Hand-over after the visit to an operator of cargo aircraft and trucks

Their crews load heavy boxes where no crane can reach. They want a portable electric cable winch with a steel rope. One person carries it to the aircraft or truck, fixes it to a bracket, plugs it in and works it from a pendant. We would build 300 a year.

**What it must do**
- Lift 150 kg through at least 20 m, at 8 to 13 m/min on every layer of rope.
- Stop by itself at both ends of the travel.
- If power fails, stop the load and hold 1.5 times the rated load. One person must then be able to wind it with the crew's crank (12 mm square, 200 mm arm) at no more than 100 N. The load may never hang free during the change.
- Lay the rope evenly with no hand near it, and keep a slack rope in place.
- Take pulls from straight down to 70 degrees forward.
- Run 50 hours at full load, in short lifts with pauses. It also gets vibration and dust.
- Let the crew change the rope without opening the gears.

**Their rules:** the rope breaks at no less than 5 times the rated load, and a hanging load bends it over no less than 16 rope diameters.

**What it fits**
- Control box: 27 V DC, 35 A trip, reversing contactors. The lead brings out the returns of both contactor coils.
- Bracket: two parallel 12 mm pins, 103.4 mm apart, and a notched tongue 17.5 mm wide and 10.5 mm thick. One hand must free the tongue with no more than 40 N.

**Carrying:** at most 25 kg, and 330 mm in any direction with the lead unplugged.

**Price:** middle of the professional range.

**Our side:** a light-alloy foundry with a machine shop. There is no money for dies at this volume, and our gear hobber feeds only along the gear's axis.

---

**What 150 kg asks of the rope and drum**

The pull is 1,470 N, so the rope must break above 7,350 N. The top layer is the worst case for torque and the first layer for speed.

1. **Rope: 4 mm, 10 kN.** That is 6.8 times the load. A 3 mm rope of the same make has 9/16 of the area and breaks near 5.6 kN, which fails.

2. **Drum: 94 mm core, 68 mm between flanges.** Five layers of 15.2 turns at a mean diameter of 114 mm hold π × 0.114 × 76 = 27.2 m. The rope is 26 m long, and three dead turns, the clamped tail and the run through the guide leave about 24.8 m of travel. The top layer runs at a radius of 65 mm, so the torque is 1,470 × 0.065 = 95.6 Nm. The 146 mm flanges run inside 147 mm bores in the frames. The 0.5 mm gap is too narrow for the rope.

**Getting the drive into 330 mm**

3. **The motor sits inside the drum.** It is 74 mm across and 91 mm long, in a 78 mm barrel. Placed outside the right frame, it would make the winch 269 + 91 = 360 mm long. The price is poorer cooling, so the motor cap has six 8 mm vents.

4. **One planetary gear with two internal rings gives 209:1.** A sun of 12 teeth drives two planets of 26. They mesh with a standing ring of 64 teeth and an output ring of 66: (1 + 64/12) × 66/2 = 209. At 6,000 rpm the drum makes 28.7 rpm. Plain planetary stages of about 6:1 would take three sets of gears. The price here is friction: the load needs 95.6/209 = 0.46 Nm of the motor's 0.875 Nm, so the gear must return at least 52%. I estimate 57% with grease. The cage has 0.15 mm of play on its journals, so that both planets share the load.

**Power failure and the crank**

5. **A spring-applied brake of 1.5 Nm acts on the sun shaft.** It holds 1.5/0.46 = 3.3 times the rated load, before friction helps.

6. **A worm holds the standing ring and is also the hand drive.** The ring sits in a bronze worm wheel with 68 teeth. The worm's 3.6 degree lead locks itself while the motor works. With the motor off, the brake holds the sun and the crank turns the ring, about 68 turns to one of the drum. Nothing is shifted, so the load is never free. A ball detent keeps the worm from creeping under vibration.

   A self-locking worm as the main drive would lose. At a friction of 0.1 it returns about 38%. The slowest allowed speed is 8 m/min on the first layer, or 10.6 on the top one, which is 260 W at the rope. With a motor of 70% that draws about 980 W, or 36 A, and trips the box.

   Our hobber cannot cut a throat, so the wheel's teeth are straight helical and touch the worm over a small area. That suits occasional cranking only.

**Laying and leading the rope**

7. **A cross-grooved screw moves the rope guide.** With a fixed guide 119 mm from the drum axis, rope 31 mm off centre would run at 16 degrees or more and pile up. The screw has a 16 mm lead and turns once for 3.8 drum turns, so the guide moves 4.2 mm a turn, or 1.05 rope diameters. A swivelling pawl follows the grooves over a 62 mm stroke. Two 9 mm rods, 66 mm apart, guide the carriage.

8. **A 71 mm fairlead roller carries hanging loads.** Its 60 mm root bends the rope at 64 mm, which is 16 diameters. The rope turns through 86 degrees, so the roller carries 2 × 1,470 × sin 43° = 2.0 kN, or 14 MPa on its 12 × 12 mm bush. A 46 mm sheave above it catches pulls nearer level.

9. **A sprung roller keeps slack rope down.** Two torsion springs give about 16 N on a full drum and 9 N on the dead turns.

**Ends of travel, bracket, grease and plug**

10. **A geared cam switch counts the drum.** It turns about 115 times over the travel, and its 1:150 gear keeps the cams within one turn. Each contact opens one coil's return. The motor's thermal cut-out opens both coils and the brake.

11. **The frame feet have 12.2 mm holes for the bracket's pins.** A sprung plunger drops its collar into the tongue's notch, and 12 mm of pull frees it.

12. **Sealed bearings keep grease from the brake and the rope.** A lip seal in the drum protects the motor.

13. **A right-angle rubber boot covers the wires behind the plug.** Hose clips clamp it to the plug and to the lead, so that a pull on the lead doesn't reach the ends of the wires. Lying open, a motor wire could be torn off; the brake would still open and the load could run down. A wire broken elsewhere would do the same, so this stays open: the brake's feed must be made to depend on the motor's current.

**Making 300 a year**

- Frames, gear case, planet housing, motor cap, brake cap: aluminium A356, sand cast with 1 degree of draft, then milled and bored.
- Drum: ductile iron, sand cast and turned, with both bearing seats true to each other.
- Carriage and latch body (A356), roller bracket (steel): investment cast, drilled and reamed.
- Sun and planets: 16MnCr5, hobbed and case-hardened. Spur gears: C45, with a bronze idler pinion, hobbed.
- Internal rings: 42CrMo4, broached, so the teeth are open at both ends. Their roots are rounded to 0.45 mm against fatigue.
- Worm and level-wind screw: 42CrMo4, turned, with the grooves chased on the lathe.
- Worm wheel: turned from bronze tube and hobbed.
- Rods, pins, rollers, bushes and plugs: turned from bar.
- Handle, end cover and small plates: laser cut; the handle is then bent.
- Springs: coiled and stress relieved.
- Bought: motor, brake, limit switch, bearings, seal, rope, connectors, plug boot with its hose clips, screws. Our foundry pours no iron or steel, so the castings for drum and roller bracket must be bought too. With no money for wax dies, the investment castings need printed patterns.

**Putting it together**

1. Press a bush and the hub bearing into the frame plate. Add the drum, tie bars, guide rods, screw and carriage, then the pawl and its plug.
2. Lay in the roller bracket with its springs slack. Press the second bush into the right frame and fit it. Push the bracket into line and screw in the pivot pin. Add the cable conduit.
3. Fit the level-wind gears, the drive plate, the gear case with its limit switch, and the output ring.
4. At the bench, put wheel, cage, planets and sun shaft into the planet housing. Fit the housing, then the worm, crank socket and detent.
5. Slide in the motor on its cap. Fit end cover, brake and brake cap.
6. Wire the receptacle's insert outside its shell and push it home. Slip the boot and its clips over the lead, wire the plug, then clamp the boot at both ends. Add handle, latch and grease.
7. Thread the rope's tail through the guide and clamp it. Wind the rope on under load, set the cams and proof load.

**Against the brief**

- 150 kg: to be tested. The estimate needs 0.805 of 0.875 Nm; run dry, the gear would fail.
- Travel: met, about 24.8 m less the 0.3 m at which the hoisting contact is set.
- Speed: met by ratio at the rated 6,000 rpm, 8.8 m/min on the first layer and 11.7 on the top one.
- Stops at both ends: to be tested once the cams are set. The hand crank passes both. Past the lower one it can unwind the dead turns, so the tail's clamp must hold 1.5 times the load, 2.2 kN, with no turn left on the drum. At 4 Nm an M5 set screw presses with about 4 kN and, at an assumed friction of 0.15 on both sides of the rope, holds 1.2 kN. Two would hold 2.4 kN, which is too close; the three fitted hold 3.6 kN. That is to be tested before release.
- Holding without power: the brake alone holds 3.3 times. Stopping, and the worm and gears at 1.5 times the load, are to be tested. The change to the crank shifts nothing, so the load stays held.
- Crank force: to be tested. Without losses it is 95.6/68/0.2 = 7 N; at an assumed 20% efficiency, 35 N.
- Even winding and slack rope: to be tested.
- Pull direction: met. The rope stays on the fairlead to about 74 degrees forward. Beyond that it bends on the sheave at 39 mm, only 9.8 diameters.
- Rope strength: met, 6.8 times. Bending: met at nominal size, 16 diameters on the fairlead with nothing to spare, so its 60 mm root may have no minus tolerance; 24.5 on the drum.
- 50 hours: to be tested. The worm wheel's journal is short, so the standing ring can tilt a few tenths of a degree and its tooth flanks work close to their limit. Inspect them after the proof load. Before release, work out the flank pressure with that tilt, and lengthen the journal if it is too high. The motor loses about 780 − 550 = 230 W inside the drum; the pauses it needs to cool aren't worked out yet.
- Vibration and dust: to be tested.
- Rope change: met. Three set screws clamp the tail from outside.
- Control box: the 550 W motor draws about 780 W, or 29 A at 27 V, against the 35 A trip. The starting current is to be tested.
- Bracket: pins and tongue fit. The holes are 2 × 88 × sin 36° = 103.45 mm apart, and the channel is 18 × 11 mm. Room for the motor cable is open. Latch: about 8 N of spring force, to be tested with friction.
- Mass: estimated at 18.4 kg, to be weighed.
- Size: met, about 285 × 295 × 257 mm over wires and crank spindle. The height of 257 mm leaves 73 mm for the slip clutch still to come.
- Price: not costed.

Weak spot still open: the motor cable hangs in a loop under the crank tower. We must ask the operator whether the bracket leaves it room; if not, the cable must be led another way.

Weak spots to be cured before release, because each can drop a box:

- Missed: nothing limits the force on the crank, even with the eye hard against the guide. A slip clutch must go between the crank's square and the worm, where its slipping can't free the load; it will make the tower taller. Its torque has to be worked out from the measured crank force: it must pass 1.5 times the load, about 10.5 Nm at the assumed 20%, and slip before the rope, the guide or the gears are harmed. The model that follows doesn't have it yet.
- Open: if a motor wire breaks, the brake still opens and the load can run down. The brake's feed must be made to depend on the motor's current, which isn't done yet either.

design.py (build123d, millimetres) builds the pieces and their assembly, and ends with product, the parts list, where each made piece names the folder of its shop programs. Its other words: bodies: what moves as one, the first standing still; joins: how the copies of a body hold; joints: a tree, each at 0 in the pose drawn; stops: copies that meet at the end of a range; loops: pins that close a linkage; couples: gears, screws, belts and cables; followers: pushed along until they touch; springs: their two ends; cables: drawn only; order: each copy with the way it comes from, and how far; show: about six seconds of the product at work; stands: false if it is held, hung or bolted down; mounted: what a wall, door or bench holds; planet: wheels on a carrier; carries: the load of its use; yearly: how many are made in a year; spec: the ratings, loads, sizes and flows of such a product. Part 1 of 3:

FILE: design.py
"""Portable 27 V cable winch with a level wind: 150 kg, 209:1 planetary gear, hand drive by worm."""
from math import acos, atan2, cos, degrees, dist, hypot, pi, radians, sin, tan

from build123d import *


def polar(r, angle, about=(0, 0)):
    return (about[0] + r * cos(radians(angle)), about[1] + r * sin(radians(angle)))


def swung(point, angle):
    return polar(hypot(*point), degrees(atan2(point[1], point[0])) + angle)


def stepped(z, *steps):
    """(diameter, z) corners of a stepped round that starts at z; each step is (diameter, where it ends)."""
    starts = [z, *(end for _, end in steps)]
    return [corner for start, (d, end) in zip(starts, steps) for corner in ((d, start), (d, end))]


# Pieces are drawn with Z along the drum axis and the rope guide toward -X
AXIS_HEIGHT, NOSE_TILT, DRAFT = 159, 30, 1
PITCH = {3: 0.5, 4: 0.7, 5: 0.8, 6: 1, 10: 1.5}

# Faces along the drum axis
CAP_END, COVER_Z, HOUSING_Z, CASE_Z, SEAM_Z, PLATE_Z = -160, -110, -106, -56, -12, -5
LEFT_RING_Z, RIGHT_RING_Z, ARM_Z, ARM_END, MOTOR_CAP_END = 5, 75, 97, 109, 121
SPOT, TIGHT, SEAT = 1.5, 0.03, 0.015  # depth of the spot faces; interference of the press fits, and of the small ball bearings (N7)

# Frames
RING_D, RING_CORE, RING_BORE, RING_DEPTH, NOSE_R, SCREW_X, ROD_OFFSET = 152, 143, 147, 5, 43, -120, 33
SCREW_AT = (SCREW_X, 0)
PEAR = [(0, 0, RING_D / 2), (*SCREW_AT, NOSE_R)]
RODS = [(SCREW_X + ROD_OFFSET, 0), (SCREW_X - ROD_OFFSET, 0)]
FOOT_R, FOOT_W, FOOT_FROM, FOOT_TO, FOOT_Z = 88, 30, 250, 322, 85  # foot flange with two tie bars and a pin hole at each end
TIES = [polar(FOOT_R, a) for a in (267, 291)]
MOUNTS, MOUNT_D = [polar(FOOT_R, a) for a in (FOOT_FROM, FOOT_TO)], 12.2  # for 12 mm pins
CONDUIT_ANGLE, CONDUIT_D, CONDUIT_BORE, CONDUIT_Z, CABLE_HOLE_D = 306, 14, 11, -8, 12.5  # takes the motor's cable past the drum
CONDUIT_AT, DUCT_SEATS, DUCT_SEAT_D = polar(FOOT_R, CONDUIT_ANGLE), [polar(FOOT_R - back, CONDUIT_ANGLE) for back in (16, 0)], 28
ARM_FROM, ARM_TO, ARM_INNER_R = 137, 238, 70
LEFT_BEARING, LEFT_BEARING_Z = (25, 37, 7), -9  # sealed 6805
RIGHT_BEARING, RIGHT_BEARING_Z = (90, 115, 13), 81  # 6818
LEFT_LIP_D, RIGHT_LIP_D = 33, 109
RIGHT_SEAT = (RIGHT_BEARING[1] + 0.04, RIGHT_BEARING[2] + 0.3)  # the floating bearing: the frame slides off its outer ring
TIE_D, ROD_D, STUB_D, STUB_END = 14, 9, 7, -40
BUSH_BORE, BUSH_D, BUSH_L, BUSH_FLANGE, BUSH_JOURNAL = 12, 16, 5.5, 22, 11.92

# Gear case
CASE_WALL, CASE_FLOOR, CASE_PARTING, CASE_OPENING, ROD_BOSS_Z = 4.5, -47, -52, 112, -32.3
STUB_HOLES = [ROD_BOSS_Z - STUB_END + spare for spare in (0, 0.5)]  # the idler's rod bottoms and sets its end float; the other draws the nose shut
CASE_SCREW_R, CASE_ANGLES = 67.5, (0, 55, 108, -108, -55, 32, 135)  # five screws and two dowels
CASE_SCREWS, CASE_DOWELS = ([polar(CASE_SCREW_R, a) for a in angles] for angles in (CASE_ANGLES[:5], CASE_ANGLES[5:]))
PAD_Y, CHANNEL_Y, CHANNEL_Z, CHANNEL, CHANNEL_END = 77, 71, -28, (50, 18, 4.5), 3
PLUG_AT, PLUG_BOSS_D, PLUG_Z, PLUG_THREAD = (102, 0), 51, -21, 36
PLUG_TAPPED, WIRE_ROOM_Z, OUTLET_Y, OUTLET_Z = 12.5, -50, -26, -42  # a room behind the receptacle takes the slack of its wires
OUTLETS, LIMIT_OUTLET = [(91.5, 16, 23), (114.5, 12, 19)], (110, -6)  # (x, thread, spot face) of the motor's and the brake's gland

# Planet housing, drawn with its tower along +Y
HOUSING = [(52, 46, 12), (0, 0, 61), (-33, -10, 58), (52, -46, 12)]
LOBE = HOUSING[2][:2]
HOUSING_SCREWS = [(40, 48), polar(51, 122, LOBE), polar(51, 185, LOBE), polar(51, 255, LOBE), (40, -48)]
DOWELS = [(53, -46), polar(51, 155, LOBE)]
WORM_Z, TOWER_D, TOWER_TOP, TOWER_FOOT, LIP_D, LIP_H, FLAT_TOP = -75, 46, 90, -44, 54, 8, 78
TOWER_BLEND = [(30, 0, 21, 21), (53, 8, 30, 26), (62, 3, 25, 24.5), (74, 0, 21.5, 22)]  # sections where the tower flows into the housing
TOWER_BORE, TOWER_FLOOR, SOCKET_THREAD, SOCKET_DEPTH, LOCK_Y, LOCK_ANGLE = 30.5, -25, 32, 14, 80, 25
POCKET_D, JOURNAL_D, JOURNAL_Z, SHOULDER_Z = 110, 98, -90, -82.5
SUN_BEARING, SUN_BEARING_Z, SUN_LIP_D = (10, 26, 8), -99, 21  # sealed 6000
FILLER_AT, FILLER_BOSS_D, FILLER_Z = (-18, 68), 17, -100
PASSAGE, PASSAGE_W, PASSAGE_DEPTH = [FILLER_AT, (FILLER_AT[0], 48)], 6, 5  # the grease runs down the middle of the boss's neck
BADGE_OFFSET, BADGE_Z, BADGE, RIVET_PITCH, RIVET_HOLE_D = 17, -81, (27, 12, 0.8), 21, 1.98

# Planetary gear; each gear is (module, teeth, profile shift, tip diameter)
SUN, PLANET = (1.25, 12, 0.35, 18.3), (1.25, 26, 0.22, 35.5)
REACTION, OUTPUT, RING_TIP_D, RING_ROOT_R = (1.25, 64, 0.79, 85), (1.25, 66, -0.21, 85), 80, 0.45
BACKLASH, ORBIT_R = 0.08, 24.4
NEEDLES, NEEDLE_SEAT, PLANET_PIN_L = (10, 14, 12), 13.98, 40  # HK1012 in an N6 seat
PLANET_AT = [(ORBIT_R, 0), (-ORBIT_R, 0)]
PLANET_Z, PLANET_W, RING_SPLIT_Z, DRIVE_Z = -82, 28, -68, -47
CAGE_D, CAGE_Z, CAGE_L, CAGE_WINDOW = 72, -89.5, 41.5, (50, 28.4, 6.5)
CAGE_FLOAT = 0.15  # play on its two journals, so that the planets share the load
OUTPUT_D, PIN_D, DRIVE_PINS = 106, 5, [polar(48, 90 * k) for k in range(4)]
CAGE_RATIO = SUN[1] / (SUN[1] + REACTION[1])
OUTPUT_RATIO = 1 - REACTION[1] / OUTPUT[1]  # 209:1 in all: 29 rpm at the drum, 12 m/min on the top layer

# Hand drive: 35 N on a 200 mm crank. The 3.6 degree worm locks itself, and a ball detent keeps it from creeping while the motor shakes it
WORM_MODULE, WHEEL_TEETH, WORM_D, WORM_L, WORM_CHAMFER = 1.5, 68, 24, 36, 3.5
WORM_HELIX = degrees(atan2(WORM_MODULE, WORM_D))
WORM_LEAD = pi * WORM_MODULE / cos(radians(WORM_HELIX))
WORM_X = WORM_LEAD / pi * WHEEL_TEETH / 2 + WORM_D / 2
WHEEL, WHEEL_W, WHEEL_SEAT = (WORM_LEAD / pi, WHEEL_TEETH, 0, 105.2), 14, 92
WHEEL_PIN, WHEEL_PIN_Z = (4, 6), -86
COLLAR_D, DETENT_Y, DETENT_THREAD, DETENT_BALL, DIMPLE = 24, 66, 10, 6, (4.5, 3)
WORM_TIP_D, WORM_ROOT_D, WORM_ROOT_W = WORM_D + 2 * WORM_MODULE, WORM_D - 2.5 * WORM_MODULE, 1.15
SQUARE, SQUARE_Z, TONGUE_Z, SPINDLE_END, TONGUE_W, EYE_D = 12, 93, 109, 120, 6, 5  # for a crank with a 12 mm square
PRONG_Z, PRONG_H, PRONG_W = 10, 13, 8

# Level wind: 4.2 mm of travel for each turn of the drum
DRUM_GEAR, IDLER_WHEEL, IDLER_PINION, SCREW_GEAR = (1, 86, 0, 88), (1, 88, 0, 90), (1, 14, 0.3, 16.6), (1, 52, -0.3, 53.4)
GEAR_W, FIRST_STAGE_Z, SECOND_STAGE_Z, HUB_HEX, IDLER_HEX, SCREW_FLAT = 8, -32, -20.5, 21, 10, 5
SCREW_D, LEAD, GROOVE_W, GROOVE_ROOT_D, GROOVE_Z = 20, 16, 2.5, 15, 24.5
GROOVE = [(45, LEAD / 2), (1350, LEAD), (45, LEAD / 2)]  # (degrees, lead) of one run; half lead where the two runs join
STROKE = sum(angle * lead / 360 for angle, lead in GROOVE)
CARRIAGE_Z, SHEAVE_W, SHEAVE_D, SLEEVE_D, SLEEVE_SEAT, SLEEVE_BORE = (-11, 24), 13, 46, 25, 24.91, 20.2
PAWL_Z, PAWL_ANGLE, PAWL_D, PAWL_TOP, PAWL_BOSS, PAWL_THREAD, PAWL_LEAN = 15.5, 102, 11, 17, 24, 12, 16
PAWL_BLADE = [(5.2, 0.4), (2, 1), (-2, 1), (-5.2, 0.4), (-5.2, -0.4), (-2, -1), (2, -1), (5.2, -0.4)]
STRIPPER_Y, STRIPPER_SCREW, BRIDGE_Y, OIL_HOLE_AT = 12, (-26, 13), 5.5, (ROD_OFFSET, 8)
FAIRLEAD_D, FAIRLEAD_ROOT_D, FAIRLEAD_BUSH, FAIRLEAD_Z = 71, 60, (12, 14, 12), (-12.5, 15)  # a hanging load bends the rope over 16 diameters
FAIRLEAD_AT = polar((SHEAVE_D + FAIRLEAD_D) / 2 + 0.7, 285)  # rim to rim with the sheave, so that the rope stays in the two grooves

# Limit switch: a second screw gear turns it about 115 times between the ends of the rope, in a bulge under the gear case
LIMIT_ANGLE = -19 * 360 / IDLER_WHEEL[1]
LIMIT_AT = polar((IDLER_WHEEL[1] + SCREW_GEAR[1]) / 2 + SCREW_GEAR[2], LIMIT_ANGLE, RODS[0])
BULGE = [(*RODS[0], 34), (*LIMIT_AT, 34)]
LIMIT_D, LIMIT_L, LIMIT_FLANGE_T, LIMIT_SPIGOT, LIMIT_SCREWS = 44, 60, 4, 22, [polar(27, a, LIMIT_AT) for a in (15, 195)]

# Drum and motor
ROPE_D, CORE_D, LAYERS, FLANGE_T, ROPE_Z, ROPE_W, ROPE_TURNS = 4, 94, 5, 5, 6, 68, 16
WOUND_D = CORE_D + 2 * LAYERS * ROPE_D
FLANGE_D = WOUND_D + 3 * ROPE_D
BARREL_BORE, BARREL_CORE, WEB_Z, WEB_RIM, HUB_BORE, HEX_END, SEAL = 78, (74, 21), 10, (62, 19), 13, -23, (12, 22, 7)
ANCHOR_Y, ANCHOR_Z, ANCHOR_D, ANCHOR_L, ANCHOR_SCREWS, ANCHOR_TAPPED = 38, ROPE_Z + 2.75, 4.5, 64, (-7, 0, 7), 10.5  # the rope's tail is clamped in a chord beside the flange
MOTOR_D, MOTOR_Z, MOTOR_END, MOTOR_SCREWS = 74, 24, 115, [polar(27, 45 + 90 * k) for k in range(4)]
SHAFT_FLAT, BRAKE_D, BRAKE_L, BRAKE_SCREWS = 4, 56, 34, [polar(23, 60 + 120 * k) for k in range(3)]
CAP_SEAT_Z, CAP_FLANGE_D, CAP_FLANGE_T, CAP_D, CAP_ANGLES = ARM_Z - 1, 136, 5, 112, [100 + 90 * k for k in range(4)]
CAP_SCREWS, CAP_BORE, SPIGOT, SPIGOT_D = [polar(62.5, a) for a in CAP_ANGLES], 100, 1.7, RIGHT_LIP_D - 0.15
VENTS, VENT_D = [polar(43.5, 25 + 60 * k) for k in range(6)], 8
DUCT_W, DUCT_TOP, DUCT_WALL, TERMINAL_Z, COVER_GLAND = 20, 113, 4, 108, (51, -26)  # the cap's duct covers the conduit's mouth
LEAD_D, MOTOR_CABLE_D, LIMIT_CABLE_D, CLIP_SCREWS = 13, 10, 6, [(73, -46), (58, -65)]  # supply lead and limit cable are clipped to an ear of the end cover
BRAKE_CAP_D, BRAKE_CAP_T, BRAKE_CAP_R, BRAKE_CAP_FLANGE, BRAKE_CAP_SCREWS = 74, 4, 8, 94, [polar(42, 15 + 120 * k) for k in range(3)]
HUMP_ANGLE, HUMP_D, HUMP_END = 75, 19, -146  # room for the brake's wires
WIRE_HOLE, WIRE_HOLE_D = polar(33, HUMP_ANGLE), 7.5

# Pressure roller
PIVOT_R, PIVOT_ANGLE, PIVOT_D, LUG_R, LUG_END = 82, 104, 8, 7, 84
ROLLER_D, ROLLER_L, ROLLER_ARM, BRACKET_W, YOKE_W, AXLE_D = 20, 59, 46, 50, 65, 6
MIDDLE_Z, BAR_X = ROPE_Z + ROPE_W / 2, -ROLLER_ARM + ROLLER_D / 2 + 1
PIVOT_AT, NUT_ROOM_AT = polar(PIVOT_R, PIVOT_ANGLE), polar(PIVOT_R + 2, PIVOT_ANGLE)
ROLLER_R = (WOUND_D + ROLLER_D) / 2
BRACKET_ANGLE = PIVOT_ANGLE - degrees(acos((PIVOT_R**2 + ROLLER_ARM**2 - ROLLER_R**2) / (2 * PIVOT_R * ROLLER_ARM)))
LIFT, HORN, STOP_PIN = 20, (9, 3.5), (4, 20)  # a horn meets a pin before the springs are overwound
STOP_AT = tuple(p + q for p, q in zip(PIVOT_AT, swung((HORN[0], -HORN[1] - STOP_PIN[0] / 2), BRACKET_ANGLE - LIFT)))
WIRE_D, COIL_R, COIL_PITCH, COIL_FROM, COIL_WRAP, SHORT_LEG, LONG_LEG, WIRE_BEND, PRELOAD = 1.6, 6, 1.8, 145, 1330, 7, 23, 2.4, 45
TANG = polar(SHORT_LEG, COIL_FROM + 90, polar(COIL_R, COIL_FROM))
HOOK = polar(LONG_LEG, COIL_FROM - COIL_WRAP - 90, polar(COIL_R, COIL_FROM - COIL_WRAP))
TANG_HOLE_D, TANG_L, HOOK_L, SPRING_Z = 2.5, 6, 9, LEFT_RING_Z + 1.8
TANG_PLAY = (TANG_HOLE_D - WIRE_D) / 2  # each leg bears on its hole's wall on the side to which the coil unwinds
TANG_AT = tuple(p + q for p, q in zip(PIVOT_AT, swung(polar(-TANG_PLAY, COIL_FROM, TANG), BRACKET_ANGLE)))

# Handle and latch
HANDLE_AT, HANDLE_LEAN, HANDLE_H, HANDLE_W, HANDLE_T, HANDLE_BEND = (-85, 39), 10, 53, 17, 3, 8
PEG_D, PEG_DROP, HANDLE_TAIL = 4, 10, 8  # a peg under each bolt keeps the handle from turning
PEG_AT = polar(-PEG_DROP, 90 + HANDLE_LEAN, HANDLE_AT)
LATCH_AT, LATCH_D, LATCH_Z, LATCH_END, LATCH_BORE, LATCH_STROKE, STEM_D = (-4, PAD_Y + 8), 17.5, -61, -2, 11, 12, 6.5
LATCH_SCREWS, LATCH_FLANGE_T, LATCH_WALL, LATCH_WINDOW, COLLAR_Z, KNOB_THREAD = [(13.5, -44), (13.5, -21)], 4, 2, 5, -25, 5


# ---- Features that many pieces share

def hull(circles, grow=0):
    """The outline round circles (x, y, r), listed anticlockwise."""
    pairs = list(zip(circles, circles[1:] + circles[:1]))
    normals = [degrees(atan2(b[1] - a[1], b[0] - a[0]) - acos((a[2] - b[2]) / dist(a[:2], b[:2]))) for a, b in pairs]
    edges = []
    for k, (a, b) in enumerate(pairs):
        start, span = normals[k - 1], (normals[k] - normals[k - 1]) % 360
        edges.append(Edge.make_three_point_arc(*(polar(a[2] + grow, start + span * t, a) for t in (0, 0.5, 1))))
        edges.append(Edge.make_line(polar(a[2] + grow, normals[k], a), polar(b[2] + grow, normals[k], b)))
    return Face(Wire(edges))


def turned(outside, inside=None):
    """A round piece from its (diameter, z) corners."""
    back = inside[::-1] if inside else [(0, outside[-1][1]), (0, outside[0][1])]
    with BuildPart() as piece:
        with BuildSketch(Plane.XZ):
            Polygon(*[(d / 2, z) for d, z in outside + back], align=None)
        revolve(axis=Axis.Z)
    return piece.part


def flank(gear, r, thin):
    """Half the angle of a 20 degree involute tooth at radius r."""
    module, count, shift, _ = gear
    pressure = radians(20)
    roll = acos(min(1, module * count / 2 * cos(pressure) / r))
    return degrees((pi / 2 + 2 * shift * tan(pressure) - thin / module) / count + tan(pressure) - pressure - tan(roll) + roll)


def teeth(gear, internal=False):
    """A gear's outline with a tooth on +X; for an internal ring, the outline of its hole, with rounded roots."""
    module, count, shift, tip_d = gear
    root = RING_TIP_D / 2 if internal else module * (count / 2 - 1.25 + shift)
    low = max(root, module * count / 2 * cos(radians(20)))
    radii = [low, 0.6 * low + 0.2 * tip_d, tip_d / 2]
    half = [flank(gear, r, -BACKLASH if internal else BACKLASH) for r in radii]
    edges = []
    for middle in (360 * k / count for k in range(count)):
        for side in (-1, 1):
            edges.append(Edge.make_three_point_arc(*(polar(r, middle + side * h) for r, h in zip(radii, half))))
            if low > root:
                edges.append(Edge.make_line(polar(root, middle + side * half[0]), polar(low, middle + side * half[0])))
        edges.append(Edge.make_line(polar(radii[2], middle - half[2]), polar(radii[2], middle + half[2])))
        edges.append(Edge.make_line(polar(root, middle + half[0]), polar(root, middle + 360 / count - half[0])))
    outline = Face(Wire.combine(edges)[0])
    return outline.fillet_2d(RING_ROOT_R, outline.vertices().filter_by(lambda v: hypot(v.X, v.Y) > tip_d / 2 - 0.1)) if internal else outline


def on(z, *points):
    """Places on a face that looks toward +Z."""
    return [Pos(*point, z) for point in points or [(0, 0)]]


def under(z, *points):
    """Places on a face that looks toward -Z."""
    return [place * Rot(180, 0, 0) for place in on(z, *points)]


def facing(origin, normal):
    return [Plane(origin, z_dir=normal).location]


def bore(places, d, depth):
    with Locations(*places):
        Cylinder(d / 2, depth, align=(Align.CENTER, Align.CENTER, Align.MAX), mode=Mode.SUBTRACT)


def tap(places, d, depth):
    """A blind thread, drilled three pitches deeper."""
    bore(places, d, depth)
    bore(places, d - PITCH[d], depth + 3 * PITCH[d])


def rod(d, start, end, at=(0, 0), mode=Mode.ADD):
    with Locations((*at, (start + end) / 2)):
        Cylinder(d / 2, abs(end - start), mode=mode)


def block(x, y, z, mode=Mode.ADD):
    with Locations((sum(x) / 2, sum(y) / 2, sum(z) / 2)):
        Box(x[1] - x[0], y[1] - y[0], z[1] - z[0], mode=mode)


def blended(outline, inner=2.5, outer=3):
    """An outline with its inside and outside corners rounded."""
    return Face(outline.faces()[0].outer_wire().offset_2d(inner).offset_2d(-inner - outer).offset_2d(outer))


def drafted(outline, start, end, mode=Mode.ADD, radius=0):
    """An outline in XY, drawn from z = start to z = end and narrowing with the draft; a radius rounds its far end."""
    face = outline.faces()[0]
    rising = Solid.extrude_taper(face if face.normal_at().Z > 0 else -face, (0, 0, abs(end - start)), DRAFT)
    if radius:
        rising = rising.fillet(radius, rising.faces().sort_by(Axis.Z)[-1].edges())
    add(Pos(0, 0, start) * (rising if end > start else rising.mirror(Plane.XY)), mode=mode)


def level(piece, z):
    """The flat faces of a piece in the making that lie at z."""
    return piece.faces().filter_by(Plane.XY).filter_by(lambda face: abs(face.center().Z - z) < 0.01)


def disc(d, at=(0, 0)):
    return Face(Wire.make_circle(d / 2, Plane((*at, 0))))


def flats(across, start, end, count, reach=30):
    """Cuts equally spaced flats, the first one facing +Y."""
    for k in range(count):
        with Locations(Rot(0, 0, 360 * k / count)):
            block((-reach, reach), (across, reach), (start, end), Mode.SUBTRACT)


def hexagon(across):
    return Face(Wire.make_polygon([polar(across / 2 / cos(pi / 6), 60 * k) for k in range(6)]))


def prism(outline, start, end, mode=Mode.ADD):
    extrude(Pos(0, 0, start) * outline, end - start, dir=(0, 0, 1), mode=mode)


def helical_cut(section, z, start, angle, lead):
    """A groove's (radius, z) section, swept from an angle at height z; a negative lead is left-handed."""
    path = Edge.make_helix(abs(lead), abs(lead) * angle / 360, section[0][0], lefthand=lead < 0)
    face = Face(Wire.make_polygon([(r, 0, dz) for r, dz in section]))
    return Pos(0, 0, z) * Rot(0, 0, start) * Solid.sweep(face, path, is_frenet=True)


# ---- Castings

def foot_outline():
    # The flange under each drum ring
    with BuildSketch() as foot:
        SlotArc(Edge.make_three_point_arc(MOUNTS[0], TIES[0], MOUNTS[1]), FOOT_W)
        for angle in (FOOT_FROM, FOOT_TO):
            with Locations(Rot(0, 0, angle) * Pos(FOOT_R - 10, 0)):
                Rectangle(20, FOOT_W)
        Polygon((0, 0), MOUNTS[0], *TIES, MOUNTS[1], align=None)
    return foot.sketch

def ring_outline(stop=False):
    """A drum ring with the lug for the roller's pivot, its spring and, on the right, its stop."""
    with BuildSketch() as ring:
        Circle(RING_D / 2)
        add(hull([(*PIVOT_AT, LUG_R), (*polar(66, PIVOT_ANGLE + 13), LUG_R), (*polar(66, PIVOT_ANGLE - 2), LUG_R)]))
        if stop:
            add(hull([(*STOP_AT, 5), (*PIVOT_AT, 5), (*polar(66, PIVOT_ANGLE - 15), 5)]))
    return ring.sketch

def frame_plate_casting(stock=0):
    with BuildPart() as plate:
        with BuildSketch(mode=Mode.PRIVATE) as outline:
            add(hull(PEAR))
            add(hull([*BULGE, (*MOUNTS[0], FOOT_W / 2 - 1)]))
            add(foot_outline())
            add(ring_outline())
        drafted(outline.sketch, SEAM_Z - stock, PLATE_Z)
        drafted(ring_outline(), SEAM_Z - stock, LEFT_RING_Z + stock)
        drafted(disc(RING_CORE), LEFT_RING_Z + stock, PLATE_Z, Mode.SUBTRACT)
        drafted(disc(54), PLATE_Z, LEFT_BEARING_Z + LEFT_BEARING[2])
        fillet(level(plate, PLATE_Z).sort_by_distance((0, 0, PLATE_Z))[0].edges(), 2)
    return plate.part


def make_frame_plate():
    with BuildPart() as plate:
        add(frame_plate_casting())
        bore(on(LEFT_RING_Z), RING_BORE, RING_DEPTH)
        bore(on(0), LEFT_BEARING[1] - SEAT, -LEFT_BEARING_Z)
        bore(on(0), LEFT_LIP_D, 20)
        bore(on(PLATE_Z, *RODS), 12, SPOT)
        bore(on(PLATE_Z, *RODS), STUB_D, 10)
        bore(on(PLATE_Z, *TIES), 16, SPOT)
        bore(on(PLATE_Z, *TIES), 6.6, 10)
        bore(on(PLATE_Z, SCREW_AT), BUSH_FLANGE + 2, SPOT)
        bore(on(PLATE_Z, SCREW_AT), BUSH_D, 10)
        bore(on(PLATE_Z, *MOUNTS), MOUNT_D, 10)
        bore(on(PLATE_Z, CONDUIT_AT), CONDUIT_D + 0.3, PLATE_Z - CONDUIT_Z)
        bore(on(PLATE_Z, CONDUIT_AT), CABLE_HOLE_D, 10)
        bore(on(PLATE_Z, *CASE_SCREWS), 5, 10)
        bore(on(PLATE_Z, *CASE_DOWELS), PIN_D + 0.02, 10)
        bore(on(PLATE_Z, HANDLE_AT), 6, 10)
        bore(on(PLATE_Z, PEG_AT), PEG_D - 0.02, 10)
        tap(on(LEFT_RING_Z, PIVOT_AT), 6, 11)
        bore(on(LEFT_RING_Z, TANG_AT), TANG_HOLE_D, TANG_L)
    return plate.part


def right_frame_casting(stock=0):
    with BuildPart() as frame:
        with BuildSketch(mode=Mode.PRIVATE) as arm:
            add(hull(PEAR))
            Circle(ARM_INNER_R, mode=Mode.SUBTRACT)
            Polygon((0, 0), *(polar(200, a) for a in (ARM_TO, -45, 45, ARM_FROM)), align=None, mode=Mode.SUBTRACT)
            fillet(arm.vertices().sort_by(Axis.X)[-4:], 2)
        drafted(arm.sketch, ARM_Z, ARM_END + stock)
        drafted(ring_outline(stop=True), ARM_Z, RIGHT_RING_Z - stock)
        drafted(foot_outline(), ARM_Z, FOOT_Z)
        drafted(disc(RING_CORE), RIGHT_RING_Z - stock, RIGHT_BEARING_Z, Mode.SUBTRACT)
        fillet(level(frame, RIGHT_BEARING_Z).edges(), 2)
    return frame.part


def make_right_frame():
    with BuildPart() as frame:
        add(right_frame_casting())
        bore(under(RIGHT_RING_Z), RING_BORE, RING_DEPTH)
        bore(under(RIGHT_BEARING_Z), *RIGHT_SEAT)
        bore(on(ARM_Z), RIGHT_LIP_D, 10)
        bore(on(ARM_Z), CAP_FLANGE_D + 1, ARM_Z - CAP_SEAT_Z)
        bore(on(ARM_Z, *DUCT_SEATS), DUCT_SEAT_D, ARM_Z - CAP_SEAT_Z)
        bore(on(ARM_Z, CONDUIT_AT), CONDUIT_D + 0.3, 20)
        bore(on(ARM_Z, *CAP_SCREWS), 5, 20)
        bore(under(ARM_Z, *RODS), 12, SPOT)
        bore(under(ARM_Z, *RODS), STUB_D, 20)
        bore(under(ARM_Z, SCREW_AT), BUSH_FLANGE + 2, SPOT)
        bore(under(ARM_Z, SCREW_AT), BUSH_D, 20)
        bore(under(FOOT_Z, *TIES), 16, SPOT)
        bore(on(ARM_Z, *TIES), 12, SPOT)
        bore(on(ARM_Z, *TIES), 6.6, 20)
        bore(on(ARM_Z, *MOUNTS), MOUNT_D, 20)
        bore(on(ARM_END, HANDLE_AT), 6, ARM_END - ARM_Z)
        bore(on(ARM_END, PEG_AT), PEG_D - 0.02, ARM_END - ARM_Z)
        bore(on(ARM_Z, NUT_ROOM_AT), 20, ARM_Z - LUG_END)
        bore(under(RIGHT_RING_Z, PIVOT_AT), PIVOT_D + 0.2, 20)
        bore(under(RIGHT_RING_Z, STOP_AT), STOP_PIN[0] - TIGHT, 7.6)
        bore(under(RIGHT_RING_Z, TANG_AT), TANG_HOLE_D, TANG_L)
    return frame.part


def gear_case_casting(stock=0):
    with BuildPart() as case:
        with BuildSketch(mode=Mode.PRIVATE) as outline:
            add(hull(PEAR, (SEAM_Z - CASE_PARTING) * tan(radians(DRAFT))))
            Polygon((44, 60), (24, PAD_Y + 2), (-27, PAD_Y + 2), (-50, 63), align=None)  # pad for the latch
            Polygon((-54, 61), (-59, 65), (-102, 52.5), (-105, 47), align=None)  # raised land on the flank
            add(hull(BULGE))
            with Locations(PLUG_AT):
                Circle(PLUG_BOSS_D / 2)
                Rectangle(35, 36, align=(Align.MAX, Align.CENTER))
            with Locations((PLUG_AT[0] + PLUG_BOSS_D / 2, 0)):  # pad for two glands
                Rectangle(65, 2 - OUTLET_Y, align=(Align.MAX, Align.MAX))
        drafted(blended(outline.sketch, 2.5, 4.5), CASE_PARTING, SEAM_Z + stock)
        drafted(blended(outline.sketch, 2.5, 4.5), CASE_PARTING, CASE_Z, radius=3.5)
        with BuildSketch(mode=Mode.PRIVATE) as room:
            add(hull(PEAR, -CASE_WALL))
            add(hull(BULGE, -CASE_WALL))
            with Locations((0, PAD_Y)):
                Rectangle(100, 24, mode=Mode.SUBTRACT)
            with Locations(*[Rot(0, 0, angle) * Pos(CASE_SCREW_R + 6, 0) for angle in CASE_ANGLES]):
                SlotOverall(26, 14, mode=Mode.SUBTRACT)
        drafted(blended(room.sketch), SEAM_Z + stock, CASE_FLOOR, Mode.SUBTRACT, 2)
        with BuildSketch(mode=Mode.PRIVATE) as boss:
            RectangleRounded(15, 18, 2)
        drafted(Pos(*RODS[0]) * boss.sketch, CASE_FLOOR, ROD_BOSS_Z + stock)
        drafted(Pos(*RODS[1]) * boss.sketch, CASE_FLOOR, ROD_BOSS_Z)
        for z in (CASE_FLOOR, CASE_Z):
            drafted(disc(CASE_OPENING), z, CASE_PARTING, Mode.SUBTRACT)
    return case.part


def outlet(x):
    return facing((x, OUTLET_Y, OUTLET_Z), (0, -1, 0))


def make_gear_case():
    with BuildPart() as case:
        add(gear_case_casting())
        block((RING_D / 2 + 1, 150), (-40, 40), (PLUG_Z, 0), Mode.SUBTRACT)
        bore(on(PLUG_Z, PLUG_AT), PLUG_THREAD, PLUG_TAPPED)
        bore(on(PLUG_Z, PLUG_AT), PLUG_THREAD - 1.5, PLUG_Z - WIRE_ROOM_Z)
        for x, d, seat in OUTLETS:
            bore(facing((x, OUTLET_Y - 3, OUTLET_Z), (0, -1, 0)), seat, 3)
            bore(outlet(x), d, 10.5)
            bore(outlet(x), d - 1.5, -OUTLET_Y)
        bore(under(CASE_Z, LIMIT_OUTLET), 12, WIRE_ROOM_Z - CASE_Z)
        bore(under(CASE_Z, LIMIT_AT), LIMIT_SPIGOT, 12)
        bore(under(CASE_Z, *LIMIT_SCREWS), 4, 11)
        for at, depth in zip(RODS, STUB_HOLES):
            bore(on(ROD_BOSS_Z, at), STUB_D + 0.1, depth)
        bore(under(CASE_Z, *RODS), 4.5, 20)
        bore(under(CASE_Z, *RODS), 8, 5)
        bore(under(CASE_Z, *CASE_SCREWS), 5.5, 50)
        bore(under(CASE_Z, *CASE_SCREWS), 10, 6)
        tap(under(CASE_Z, *[swung(p, -NOSE_TILT) for p in HOUSING_SCREWS]), 5, 11)
        bore(under(CASE_Z, *[swung(p, -NOSE_TILT) for p in DOWELS]), PIN_D - TIGHT, 7)
        bore(on(SEAM_Z, *CASE_DOWELS), PIN_D - TIGHT, 7)
        block((-60, 60), (PAD_Y, 90), (CASE_Z, SEAM_Z), Mode.SUBTRACT)
        with BuildSketch(Plane.XZ.offset(-CHANNEL_Y)):
            with Locations((CHANNEL_END - CHANNEL[0] / 2, CHANNEL_Z)):
                RectangleRounded(*CHANNEL)
        extrude(amount=-10, mode=Mode.SUBTRACT)
        for x, z in LATCH_SCREWS:
            tap(facing((LATCH_AT[0] + x, PAD_Y, z), (0, 1, 0)), 4, 7.5)
    return case.part


def badge_place():
    """The oval plate lies on the housing's straight flank, which leans with the draft."""
    a, b = HOUSING[1:3]
    normal = degrees(atan2(b[1], b[0]) - acos((a[2] - b[2]) / hypot(*b[:2])))
    return Pos(0, 0, WORM_Z) * Rot(0, 0, normal) * Pos(a[2], BADGE_OFFSET) * Rot(0, 90 + DRAFT, 0) * Pos(WORM_Z - BADGE_Z, 0)


def housing_body(stock=0):
    with BuildPart() as body:
        with BuildSketch(mode=Mode.PRIVATE) as outline:
            add(hull(HOUSING))
            with Locations(FILLER_AT):
                Circle(FILLER_BOSS_D / 2)
                Rectangle(12, 15, align=(Align.CENTER, Align.MAX))
        drafted(outline.sketch, WORM_Z, WORM_Z + LIP_D / 2 if stock else CASE_Z)  # cast level with the lip, to lie flat on the mill
        drafted(outline.sketch, WORM_Z, FILLER_Z - SPOT)
        drafted(hull(HOUSING), WORM_Z, HOUSING_Z - stock)
        with BuildSketch(mode=Mode.PRIVATE) as dry_room:  # for the brake's leads
            add(hull(HOUSING, -6))
            with Locations(*HOUSING_SCREWS):
                Circle(7, mode=Mode.SUBTRACT)
        drafted(blended(dry_room.sketch), HOUSING_Z - stock, JOURNAL_Z - 6, Mode.SUBTRACT, 2)
        drafted(disc(38), JOURNAL_Z - 6, SUN_BEARING_Z - 3)
        with Locations(TOWER_AXIS):
            add(turned([(1, TOWER_FOOT - 3), (TOWER_D - 6, TOWER_FOOT), (TOWER_D, TOWER_FOOT + 8), (TOWER_D, TOWER_TOP - LIP_H - 4),
                        (LIP_D - 2, TOWER_TOP - LIP_H + 2), (LIP_D, TOWER_TOP), (LIP_D - 1, TOWER_TOP + 0.8 * stock), (24, TOWER_TOP + 1.4 * stock)]))
        for y, forward, half_x, half_z in TOWER_BLEND:
            with BuildSketch(Plane.XZ.offset(-y)):
                with Locations((WORM_X - forward, WORM_Z)):
                    Ellipse(half_x, half_z)
        loft()
    return body.part


def housing_lobe():
    # The grease room in front of the rings
    with BuildPart() as lobe:
        with BuildSketch(mode=Mode.PRIVATE) as room:
            add(disc(104, LOBE))
            with Locations(*HOUSING_SCREWS, *DOWELS):
                Circle(7, mode=Mode.SUBTRACT)
            with Locations(swung(RODS[0], NOSE_TILT), swung(CASE_SCREWS[2], NOSE_TILT)):  # sealing lands round two of the case's counterbores
                Circle(9, mode=Mode.SUBTRACT)
        drafted(blended(room.sketch), CASE_Z, JOURNAL_Z, radius=2)
        rod(POCKET_D, JOURNAL_Z, SHOULDER_Z, mode=Mode.SUBTRACT)
    return lobe.part


TOWER_AXIS = Pos(WORM_X, 0, WORM_Z) * Rot(-90, 0, 0)
LOCK_PLACE, DETENT_PLACE = (TOWER_AXIS * Rot(0, 0, angle) * Pos(0, 0, y) * Rot(0, 90, 0) for angle, y in ((90 + LOCK_ANGLE, LOCK_Y), (0, DETENT_Y)))


def make_planet_housing():
    with BuildPart() as housing:
        add(housing_body())
        add(housing_lobe(), mode=Mode.SUBTRACT)
        block((0, 100), (-70, FLAT_TOP), (CASE_Z, 0), Mode.SUBTRACT)
        bore(on(CASE_Z), POCKET_D, CASE_Z - SHOULDER_Z)
        bore(on(CASE_Z), JOURNAL_D, CASE_Z - JOURNAL_Z)
        bore(on(CASE_Z), SUN_BEARING[1] - SEAT, CASE_Z - SUN_BEARING_Z)
        bore(on(CASE_Z), SUN_LIP_D, 60)
        bore(on(CASE_Z, *HOUSING_SCREWS), 5.5, 60)
        bore(on(CASE_Z, *DOWELS), PIN_D + 0.02, 7)
        bore(on(CASE_Z, FILLER_AT), 8.5, 60)
        bore(under(HOUSING_Z, FILLER_AT), FILLER_BOSS_D, FILLER_Z - HOUSING_Z)
        bore(under(FILLER_Z, FILLER_AT), 10, 14)
        with BuildSketch(Plane.XY.offset(CASE_Z)):  # grease passage
            add(hull([(*at, PASSAGE_W / 2) for at in PASSAGE]))
        extrude(amount=-PASSAGE_DEPTH, mode=Mode.SUBTRACT)
        tower = facing((WORM_X, TOWER_TOP, WORM_Z), (0, 1, 0))
        bore(tower, SOCKET_THREAD, SOCKET_DEPTH + 2)
        bore(tower, TOWER_BORE, TOWER_TOP - TOWER_FLOOR)
        bore(tower, BUSH_D, TOWER_TOP - TOWER_FLOOR + BUSH_L + 3)
        bore([LOCK_PLACE * Pos(0, 0, LIP_D / 2)], 5, 14)
        bore([DETENT_PLACE * Pos(0, 0, LIP_D / 2)], DETENT_THREAD, 14)
        bore([badge_place() * Pos(side * RIVET_PITCH / 2, 0, 1) for side in (-1, 1)], RIVET_HOLE_D, 5)
    return housing.part


def duct(width, start):
    return hull([(*polar(start, CONDUIT_ANGLE), width / 2), (*CONDUIT_AT, width / 2)])


def motor_cap_casting(stock=0):
    flange_top = CAP_SEAT_Z + CAP_FLANGE_T
    with BuildPart() as cap:
        drafted(disc(CAP_FLANGE_D), CAP_SEAT_Z - 2 * stock, flange_top)
        drafted(disc(CAP_D), flange_top, MOTOR_CAP_END)
        fillet(cap.faces().sort_by(Axis.Z)[-1].edges(), 4)
        for place in (Rot(0, 0, angle) * Pos(52, side, flange_top) for angle in CAP_ANGLES for side in (-9, 9)):  # a pair of ribs beside each screw
            for height, reach, width in ((0, 14.5, 4), (5, 13, 3.7), (13, 5.5, 3.2)):
                with BuildSketch(place * Pos(0, 0, height)):
                    Rectangle(reach, width, align=(Align.MIN, Align.CENTER))
            loft(ruled=True)
        drafted(duct(DUCT_W, CAP_BORE / 2), CAP_SEAT_Z - 2 * stock, DUCT_TOP, radius=3)
        rod(SPIGOT_D, CAP_SEAT_Z - SPIGOT, CAP_SEAT_Z)
        drafted(disc(CAP_BORE), CAP_SEAT_Z - max(SPIGOT, 2 * stock), MOTOR_END - SPOT, Mode.SUBTRACT)
        fillet(level(cap, MOTOR_END - SPOT).edges(), 3)
    return cap.part


def make_motor_cap():
    with BuildPart() as cap:
        add(motor_cap_casting())
        bore(under(MOTOR_END - SPOT), MOTOR_D + 0.04, SPOT)
        bore(on(MOTOR_CAP_END, *VENTS), VENT_D, 10)
        bore(on(MOTOR_CAP_END, *MOTOR_SCREWS), 5.5, 10)
        bore(on(MOTOR_CAP_END, *MOTOR_SCREWS), 10, SPOT)
        bore(on(CAP_SEAT_Z + CAP_FLANGE_T, *CAP_SCREWS), 5.5, 10)
        bore(on(CAP_SEAT_Z + CAP_FLANGE_T, *CAP_SCREWS), 10, SPOT)
        prism(duct(DUCT_W - 2 * DUCT_WALL, CAP_BORE / 2 - 8), CAP_SEAT_Z - SPIGOT, DUCT_TOP - DUCT_WALL, Mode.SUBTRACT)
    return cap.part


DRUM = stepped(-53.5, (20 - CAGE_FLOAT, DRIVE_Z), (24.2, HEX_END), (25.01, LEFT_BEARING_Z + LEFT_BEARING[2]), (28.5, ROPE_Z - FLANGE_T), (FLANGE_D, ROPE_Z),
               (CORE_D, ROPE_Z + ROPE_W), (FLANGE_D, ROPE_Z + ROPE_W + FLANGE_T), (96, RIGHT_BEARING_Z), (90.02, RIGHT_BEARING_Z + RIGHT_BEARING[2]))
DRUM_INSIDE = stepped(DRUM[0][1], (HUB_BORE, WEB_Z - SEAL[2] - 0.5), (SEAL[1], WEB_Z), WEB_RIM, BARREL_CORE, (BARREL_BORE, DRUM[-1][1]))
ANCHOR = [facing((side * ANCHOR_L / 2, ANCHOR_Y, ANCHOR_Z), (side, 0, 0))[0] for side in (-1, 1)]
ANCHOR_TAPS = [facing((x, CORE_D / 2, ANCHOR_Z), (0, 1, 0))[0] for x in ANCHOR_SCREWS]


def make_drum():
    with BuildPart() as drum:
        add(turned(DRUM, DRUM_INSIDE))
        flats(HUB_HEX / 2 - 0.02, DRIVE_Z, HEX_END, 6)
        bore(ANCHOR[:1], ANCHOR_D, ANCHOR_L)  # the mouth's edge is rounded by hand
        tap(ANCHOR_TAPS, 5, ANCHOR_TAPPED)
    return drum.part


# ---- Covers

COVER_HOLES = [(16, [(0, 0)]), (5.5, HOUSING_SCREWS), (WIRE_HOLE_D, [WIRE_HOLE])]


def cover_outline():
    return (hull(HOUSING, -0.5) + hull([(*HOUSING[3][:2], 7), *((*at, 7) for at in CLIP_SCREWS[::-1])])).face()

def make_end_cover():
    with BuildPart() as cover:
        prism(cover_outline(), COVER_Z, HOUSING_Z)
        for d, points in (*COVER_HOLES, (4, [*BRAKE_SCREWS, *BRAKE_CAP_SCREWS, *CLIP_SCREWS]), (12, [COVER_GLAND])):
            bore(on(HOUSING_Z, *points), d, 10)
    return cover.part


def brake_cap_shape(start, wall=0):
    """The cap's outside, or with a wall its room."""
    with BuildPart() as shape:
        drafted(disc(BRAKE_CAP_D - 2 * wall), start, CAP_END + wall, radius=BRAKE_CAP_R - wall)
        drafted(disc(HUMP_D - 2 * wall, WIRE_HOLE), start, HUMP_END + wall, radius=BRAKE_CAP_R - wall)
    return shape.part


def brake_cap_casting(stock=0):
    with BuildPart() as cap:
        add(brake_cap_shape(COVER_Z))
        drafted(disc(BRAKE_CAP_FLANGE), COVER_Z + stock, COVER_Z - BRAKE_CAP_T - 1)
        add(brake_cap_shape(COVER_Z + stock, BRAKE_CAP_T), mode=Mode.SUBTRACT)
    return cap.part


def make_brake_cap():
    with BuildPart() as cap:
        add(brake_cap_casting())
        bore(under(COVER_Z - BRAKE_CAP_T - 1, *BRAKE_CAP_SCREWS), 8.5, 1)
        bore(on(COVER_Z, *BRAKE_CAP_SCREWS), 4.5, BRAKE_CAP_T)
    return cap.part


def make_badge():
    with BuildPart() as badge:
        with BuildSketch():
            Ellipse(BADGE[0] / 2, BADGE[1] / 2)
            with GridLocations(RIVET_PITCH, 0, 2, 1):
                Circle(1.1, mode=Mode.SUBTRACT)
        extrude(amount=BADGE[2])
    return badge.part


FILLER, FILLER_FLUTES = stepped(0, (15, 9), (7.5, 11.5), (10, 20)), [polar(8.2, 36 * k) for k in range(10)]


def make_filler_plug():
    with BuildPart() as plug:
        add(turned(FILLER))
        bore(on(FILLER[1][1], *FILLER_FLUTES), 3, FILLER[1][1])
    return plug.part


# ---- Planetary gear and hand drive

LEAD_IN = (7, 9)  # an ISO 6194 cone opens the seal's lip as the shaft goes in
SUN_SHAFT = [*stepped(-130, (9.98, SUN_BEARING_Z - 1), (10.01, SUN_BEARING_Z + SUN_BEARING[2]), (12 - CAGE_FLOAT, PLANET_Z), (SUN[3], PLANET_Z + PLANET_W), (11.95, LEAD_IN[0])),
             *stepped(LEAD_IN[1], (9.98, 22))]
SUN_FLATS = [(SUN_SHAFT[0][1], COVER_Z - 2), (SUN_SHAFT[-1][1] - 12, SUN_SHAFT[-1][1])]
SUN_FLOAT = 2  # its ball bearing alone places the shaft, which floats so far each way in the motor's hollow shaft


def make_sun_shaft():
    with BuildPart() as shaft:
        add(turned(SUN_SHAFT))
        rod(30, PLANET_Z, PLANET_Z + PLANET_W, mode=Mode.SUBTRACT)
        prism(teeth(SUN), PLANET_Z, PLANET_Z + PLANET_W)
        for start, end in SUN_FLATS:
            flats(SHAFT_FLAT, start, end, 1)
    return shaft.part


def make_planet():
    with BuildPart() as planet:
        prism(teeth(PLANET), 0, PLANET_W)
        bore(on(PLANET_W), NEEDLE_SEAT, PLANET_W)
    return planet.part


CAGE_BORES = stepped(CAGE_Z, (12, PLANET_Z + 1), (20, CAGE_Z + CAGE_L))


def make_cage():
    with BuildPart() as cage:
        add(turned(stepped(CAGE_Z, (CAGE_D, CAGE_Z + CAGE_L)), CAGE_BORES))
        with BuildSketch(Plane.YZ):
            with Locations((0, PLANET_Z + PLANET_W / 2)):
                RectangleRounded(*CAGE_WINDOW)
        extrude(amount=CAGE_D, both=True, mode=Mode.SUBTRACT)
        bore(on(CAGE_Z + CAGE_L, *PLANET_AT), NEEDLES[0] - TIGHT, CAGE_L)
    return cage.part


WHEEL_Z, WHEEL_END = WORM_Z - WHEEL_W / 2, WORM_Z + WHEEL_W / 2
REACTION_RING = stepped(JOURNAL_Z + 0.5, (WHEEL_SEAT + 0.08, RING_SPLIT_Z))
WORM_WHEEL = stepped(JOURNAL_Z, (JOURNAL_D - 0.14, WHEEL_Z), (WHEEL[3], WHEEL_END))  # the journal swells to a running fit as the rim is shrunk on
WHEEL_PINS = [facing((*polar(JOURNAL_D / 2, a), WHEEL_PIN_Z), polar(1, a))[0] for a in (0, 90, 180, 270)]  # for spring pins through wheel and ring


def make_reaction_ring():
    with BuildPart() as ring:
        add(turned(REACTION_RING))
        prism(teeth(REACTION, internal=True), JOURNAL_Z, RING_SPLIT_Z, Mode.SUBTRACT)
        bore(WHEEL_PINS, WHEEL_PIN[0], 12)
    return ring.part


def make_worm_wheel():
    # A bronze rim, shrunk and pinned on the reaction ring; its plain end is journal and thrust face.
    # It is hobbed straight in place of a throat, and beds in to the worm under the proof load
    twist = degrees(WHEEL_W * tan(radians(WORM_HELIX)) / (WHEEL[0] * WHEEL_TEETH / 2))
    with BuildPart() as wheel:
        add(Solid.make_loft([(Pos(0, 0, z) * Rot(0, 0, a) * teeth(WHEEL)).outer_wire() for z, a in ((WHEEL_Z, -twist / 2), (WHEEL_END, twist / 2))], ruled=True))
        rod(WORM_WHEEL[0][0], JOURNAL_Z, WHEEL_Z)
        rod(WHEEL_SEAT, JOURNAL_Z, WHEEL_END, mode=Mode.SUBTRACT)
        bore(WHEEL_PINS, WHEEL_PIN[0], 12)
    return wheel.part


OUTPUT_RING = stepped(RING_SPLIT_Z + 0.5, (97, DRIVE_Z - 13), (OUTPUT_D, DRIVE_Z))
OUTPUT_HOLES = [swung(p, NOSE_TILT) for p in DRIVE_PINS]


def make_output_ring():
    with BuildPart() as ring:
        add(turned(OUTPUT_RING))
        prism(teeth(OUTPUT, internal=True), RING_SPLIT_Z, DRIVE_Z, Mode.SUBTRACT)
        bore(on(DRIVE_Z, *OUTPUT_HOLES), PIN_D + 0.1, 10)
    return ring.part


DRIVE_PLATE = stepped(DRIVE_Z, (OUTPUT_D, DRIVE_Z + 8), (40, FIRST_STAGE_Z))


def make_drive_plate():
    with BuildPart() as plate:
        add(turned(DRIVE_PLATE))
        prism(hexagon(HUB_HEX + 0.04), DRIVE_Z, FIRST_STAGE_Z, Mode.SUBTRACT)
        bore(under(DRIVE_Z, *DRIVE_PINS), PIN_D - TIGHT, 8)
    return plate.part


COLLAR_TOP = TOWER_TOP - SOCKET_DEPTH - 0.2
WORM_END = [(WORM_TIP_D, WORM_L / 2 - WORM_CHAMFER), (WORM_TIP_D - 2 * WORM_CHAMFER, WORM_L / 2)]  # chamfered, so that the thread runs out blunt
WORM = [*stepped(TOWER_FLOOR - BUSH_L, (BUSH_JOURNAL, TOWER_FLOOR + SPOT), (18, -WORM_L / 2)), *[(d, -z) for d, z in WORM_END[::-1]], *WORM_END,
        *stepped(WORM_L / 2, (18, DETENT_Y - 6), (COLLAR_D, COLLAR_TOP), (15.95, SPINDLE_END))]
DIMPLES = [facing((*polar(COLLAR_D / 2, a), DETENT_Y), polar(1, a))[0] for a in (0, 90, 180, 270)]


def make_worm():
    top = WORM_ROOT_W / 2 + 4 * tan(radians(20))
    gap = [(WORM_ROOT_D / 2, -WORM_ROOT_W / 2), (WORM_ROOT_D / 2 + 4, -top), (WORM_ROOT_D / 2 + 4, top), (WORM_ROOT_D / 2, WORM_ROOT_W / 2)]
    with BuildPart() as worm:
        add(turned(WORM))
        for k in range(-4, 5):
            add(helical_cut(gap, (k - 0.5) * WORM_LEAD, 0, 360, WORM_LEAD), mode=Mode.SUBTRACT)
        bore(DIMPLES, *DIMPLE)
        flats(SQUARE / 2, SQUARE_Z, SPINDLE_END, 4)
        for side in (-1, 1):
            block(sorted((side * TONGUE_W / 2, side * 10)), (-10, 10), (TONGUE_Z, SPINDLE_END), Mode.SUBTRACT)
        bore(facing((10, 0, (TONGUE_Z + SPINDLE_END) / 2), (1, 0, 0)), EYE_D, 20)
    return worm.part


SOCKET = [*stepped(-SOCKET_DEPTH, (SOCKET_THREAD, -3), (29.5, 0), (50, 3)), (43, 3), (41, PRONG_Z - 2), (37, PRONG_Z), (37, PRONG_Z + PRONG_H)]
SOCKET_INSIDE = stepped(-SOCKET_DEPTH, (16, -3), (26, PRONG_Z + PRONG_H))


def make_crank_socket():
    with BuildPart() as socket:
        add(turned(SOCKET, SOCKET_INSIDE))
        for side in (-1, 1):
            block(sorted((side * PRONG_W / 2, side * 30)), (-30, 30), (PRONG_Z, PRONG_Z + PRONG_H), Mode.SUBTRACT)
    return socket.part


# ---- Level wind

DRUM_GEAR_BLANK = stepped(FIRST_STAGE_Z, (DRUM_GEAR[3], FIRST_STAGE_Z + GEAR_W), (32, HEX_END))
PINION_BLANK = stepped(FIRST_STAGE_Z, (11.5, FIRST_STAGE_Z + GEAR_W), (IDLER_PINION[3], SEAM_Z - 0.2))


def make_drum_gear():
    with BuildPart() as gear:
        prism(teeth(DRUM_GEAR), FIRST_STAGE_Z, FIRST_STAGE_Z + GEAR_W)
        rod(DRUM_GEAR_BLANK[-1][0], FIRST_STAGE_Z, HEX_END)
        prism(hexagon(HUB_HEX + 0.04), FIRST_STAGE_Z, HEX_END, Mode.SUBTRACT)
    return gear.part


def make_idler_wheel():
    with BuildPart() as gear:
        prism(teeth(IDLER_WHEEL), 0, GEAR_W)
        prism(hexagon(IDLER_HEX + 0.04), 0, GEAR_W, Mode.SUBTRACT)
    return gear.part


def make_idler_pinion():
    with BuildPart() as gear:
        rod(PINION_BLANK[0][0], FIRST_STAGE_Z, FIRST_STAGE_Z + GEAR_W)
        flats(IDLER_HEX / 2 - 0.02, FIRST_STAGE_Z, FIRST_STAGE_Z + GEAR_W, 6)
        prism(teeth(IDLER_PINION), FIRST_STAGE_Z + GEAR_W, PINION_BLANK[-1][1])
        bore(on(SEAM_Z), STUB_D, 30)
    return gear.part


def d_hole(d, flat):
    """A round hole with a flat that faces +Y."""
    half = (d * d / 4 - flat * flat) ** 0.5
    return Face(Wire([Edge.make_three_point_arc((-half, flat), (0, -d / 2), (half, flat)), Edge.make_line((half, flat), (-half, flat))]))


def make_screw_gear():
    with BuildPart() as gear:
        prism(teeth(SCREW_GEAR), 0, GEAR_W)
        prism(d_hole(BUSH_JOURNAL + 0.06, SCREW_FLAT + 0.03), 0, GEAR_W, Mode.SUBTRACT)
    return gear.part


CLIP_Z = SECOND_STAGE_Z - 1.25
LEVEL_SCREW = stepped(CLIP_Z - 1.75, (BUSH_JOURNAL, CLIP_Z), (10, SECOND_STAGE_Z), (BUSH_JOURNAL, PLATE_Z + 0.25), (SCREW_D, ARM_Z - 0.25), (BUSH_JOURNAL, ARM_Z + 8))


def make_level_screw():
    section = [(r, dz * GROOVE_W / 2) for r, dz in ((GROOVE_ROOT_D / 2, -1), (SCREW_D / 2 + 1, -1), (SCREW_D / 2 + 1, 1), (GROOVE_ROOT_D / 2, 1))]
    with BuildPart() as screw:
        add(turned(LEVEL_SCREW))
        for hand in (1, -1):
            z, start = GROOVE_Z, 0
            for angle, lead in GROOVE:
                parts = -(-angle // 135)
                for _ in range(parts):
                    add(helical_cut(section, z, hand * start, angle / parts, hand * lead), mode=Mode.SUBTRACT)
                    z, start = z + lead * angle / parts / 360, start + angle / parts
        flats(SCREW_FLAT, LEVEL_SCREW[0][1], SECOND_STAGE_Z + GEAR_W, 1)
    return screw.part


BUSH = stepped(-BUSH_L, (BUSH_D + TIGHT, 0), (BUSH_FLANGE, SPOT))
GUIDE_ROD = stepped(STUB_END, (STUB_D - 0.03, PLATE_Z - SPOT), (ROD_D - 0.05, ARM_Z + SPOT), (STUB_D - 0.03, ARM_END - 3), (4.6, ARM_END - 1), (6, ARM_END + 7))
TIE_BAR = stepped(PLATE_Z - SPOT, (TIE_D, FOOT_Z + SPOT))


def make_bush():
    with BuildPart() as bush:
        add(turned(BUSH))
        bore(on(SPOT), BUSH_BORE, 10)
    return bush.part


def make_guide_rod():
    with BuildPart() as guide:
        add(turned(GUIDE_ROD))
        tap(under(STUB_END), 4, 9)
    return guide.part


def make_tie_bar():
    with BuildPart() as bar:
        add(turned(TIE_BAR))
        tap(under(TIE_BAR[0][1]) + on(TIE_BAR[-1][1]), 6, 16)
    return bar.part


CONDUIT = stepped(CONDUIT_Z, (CONDUIT_D, CAP_SEAT_Z - 0.5))


def make_conduit():
    return turned(CONDUIT, stepped(CONDUIT_Z, (CONDUIT_BORE, CONDUIT[-1][1])))


PAWL_PLACE = Pos(0, 0, PAWL_Z) * Rot(0, 0, PAWL_ANGLE) * Rot(0, 90, 0)
OIL_HOLE = facing((OIL_HOLE_AT[0], 20, OIL_HOLE_AT[1]), (0, 1, 0))
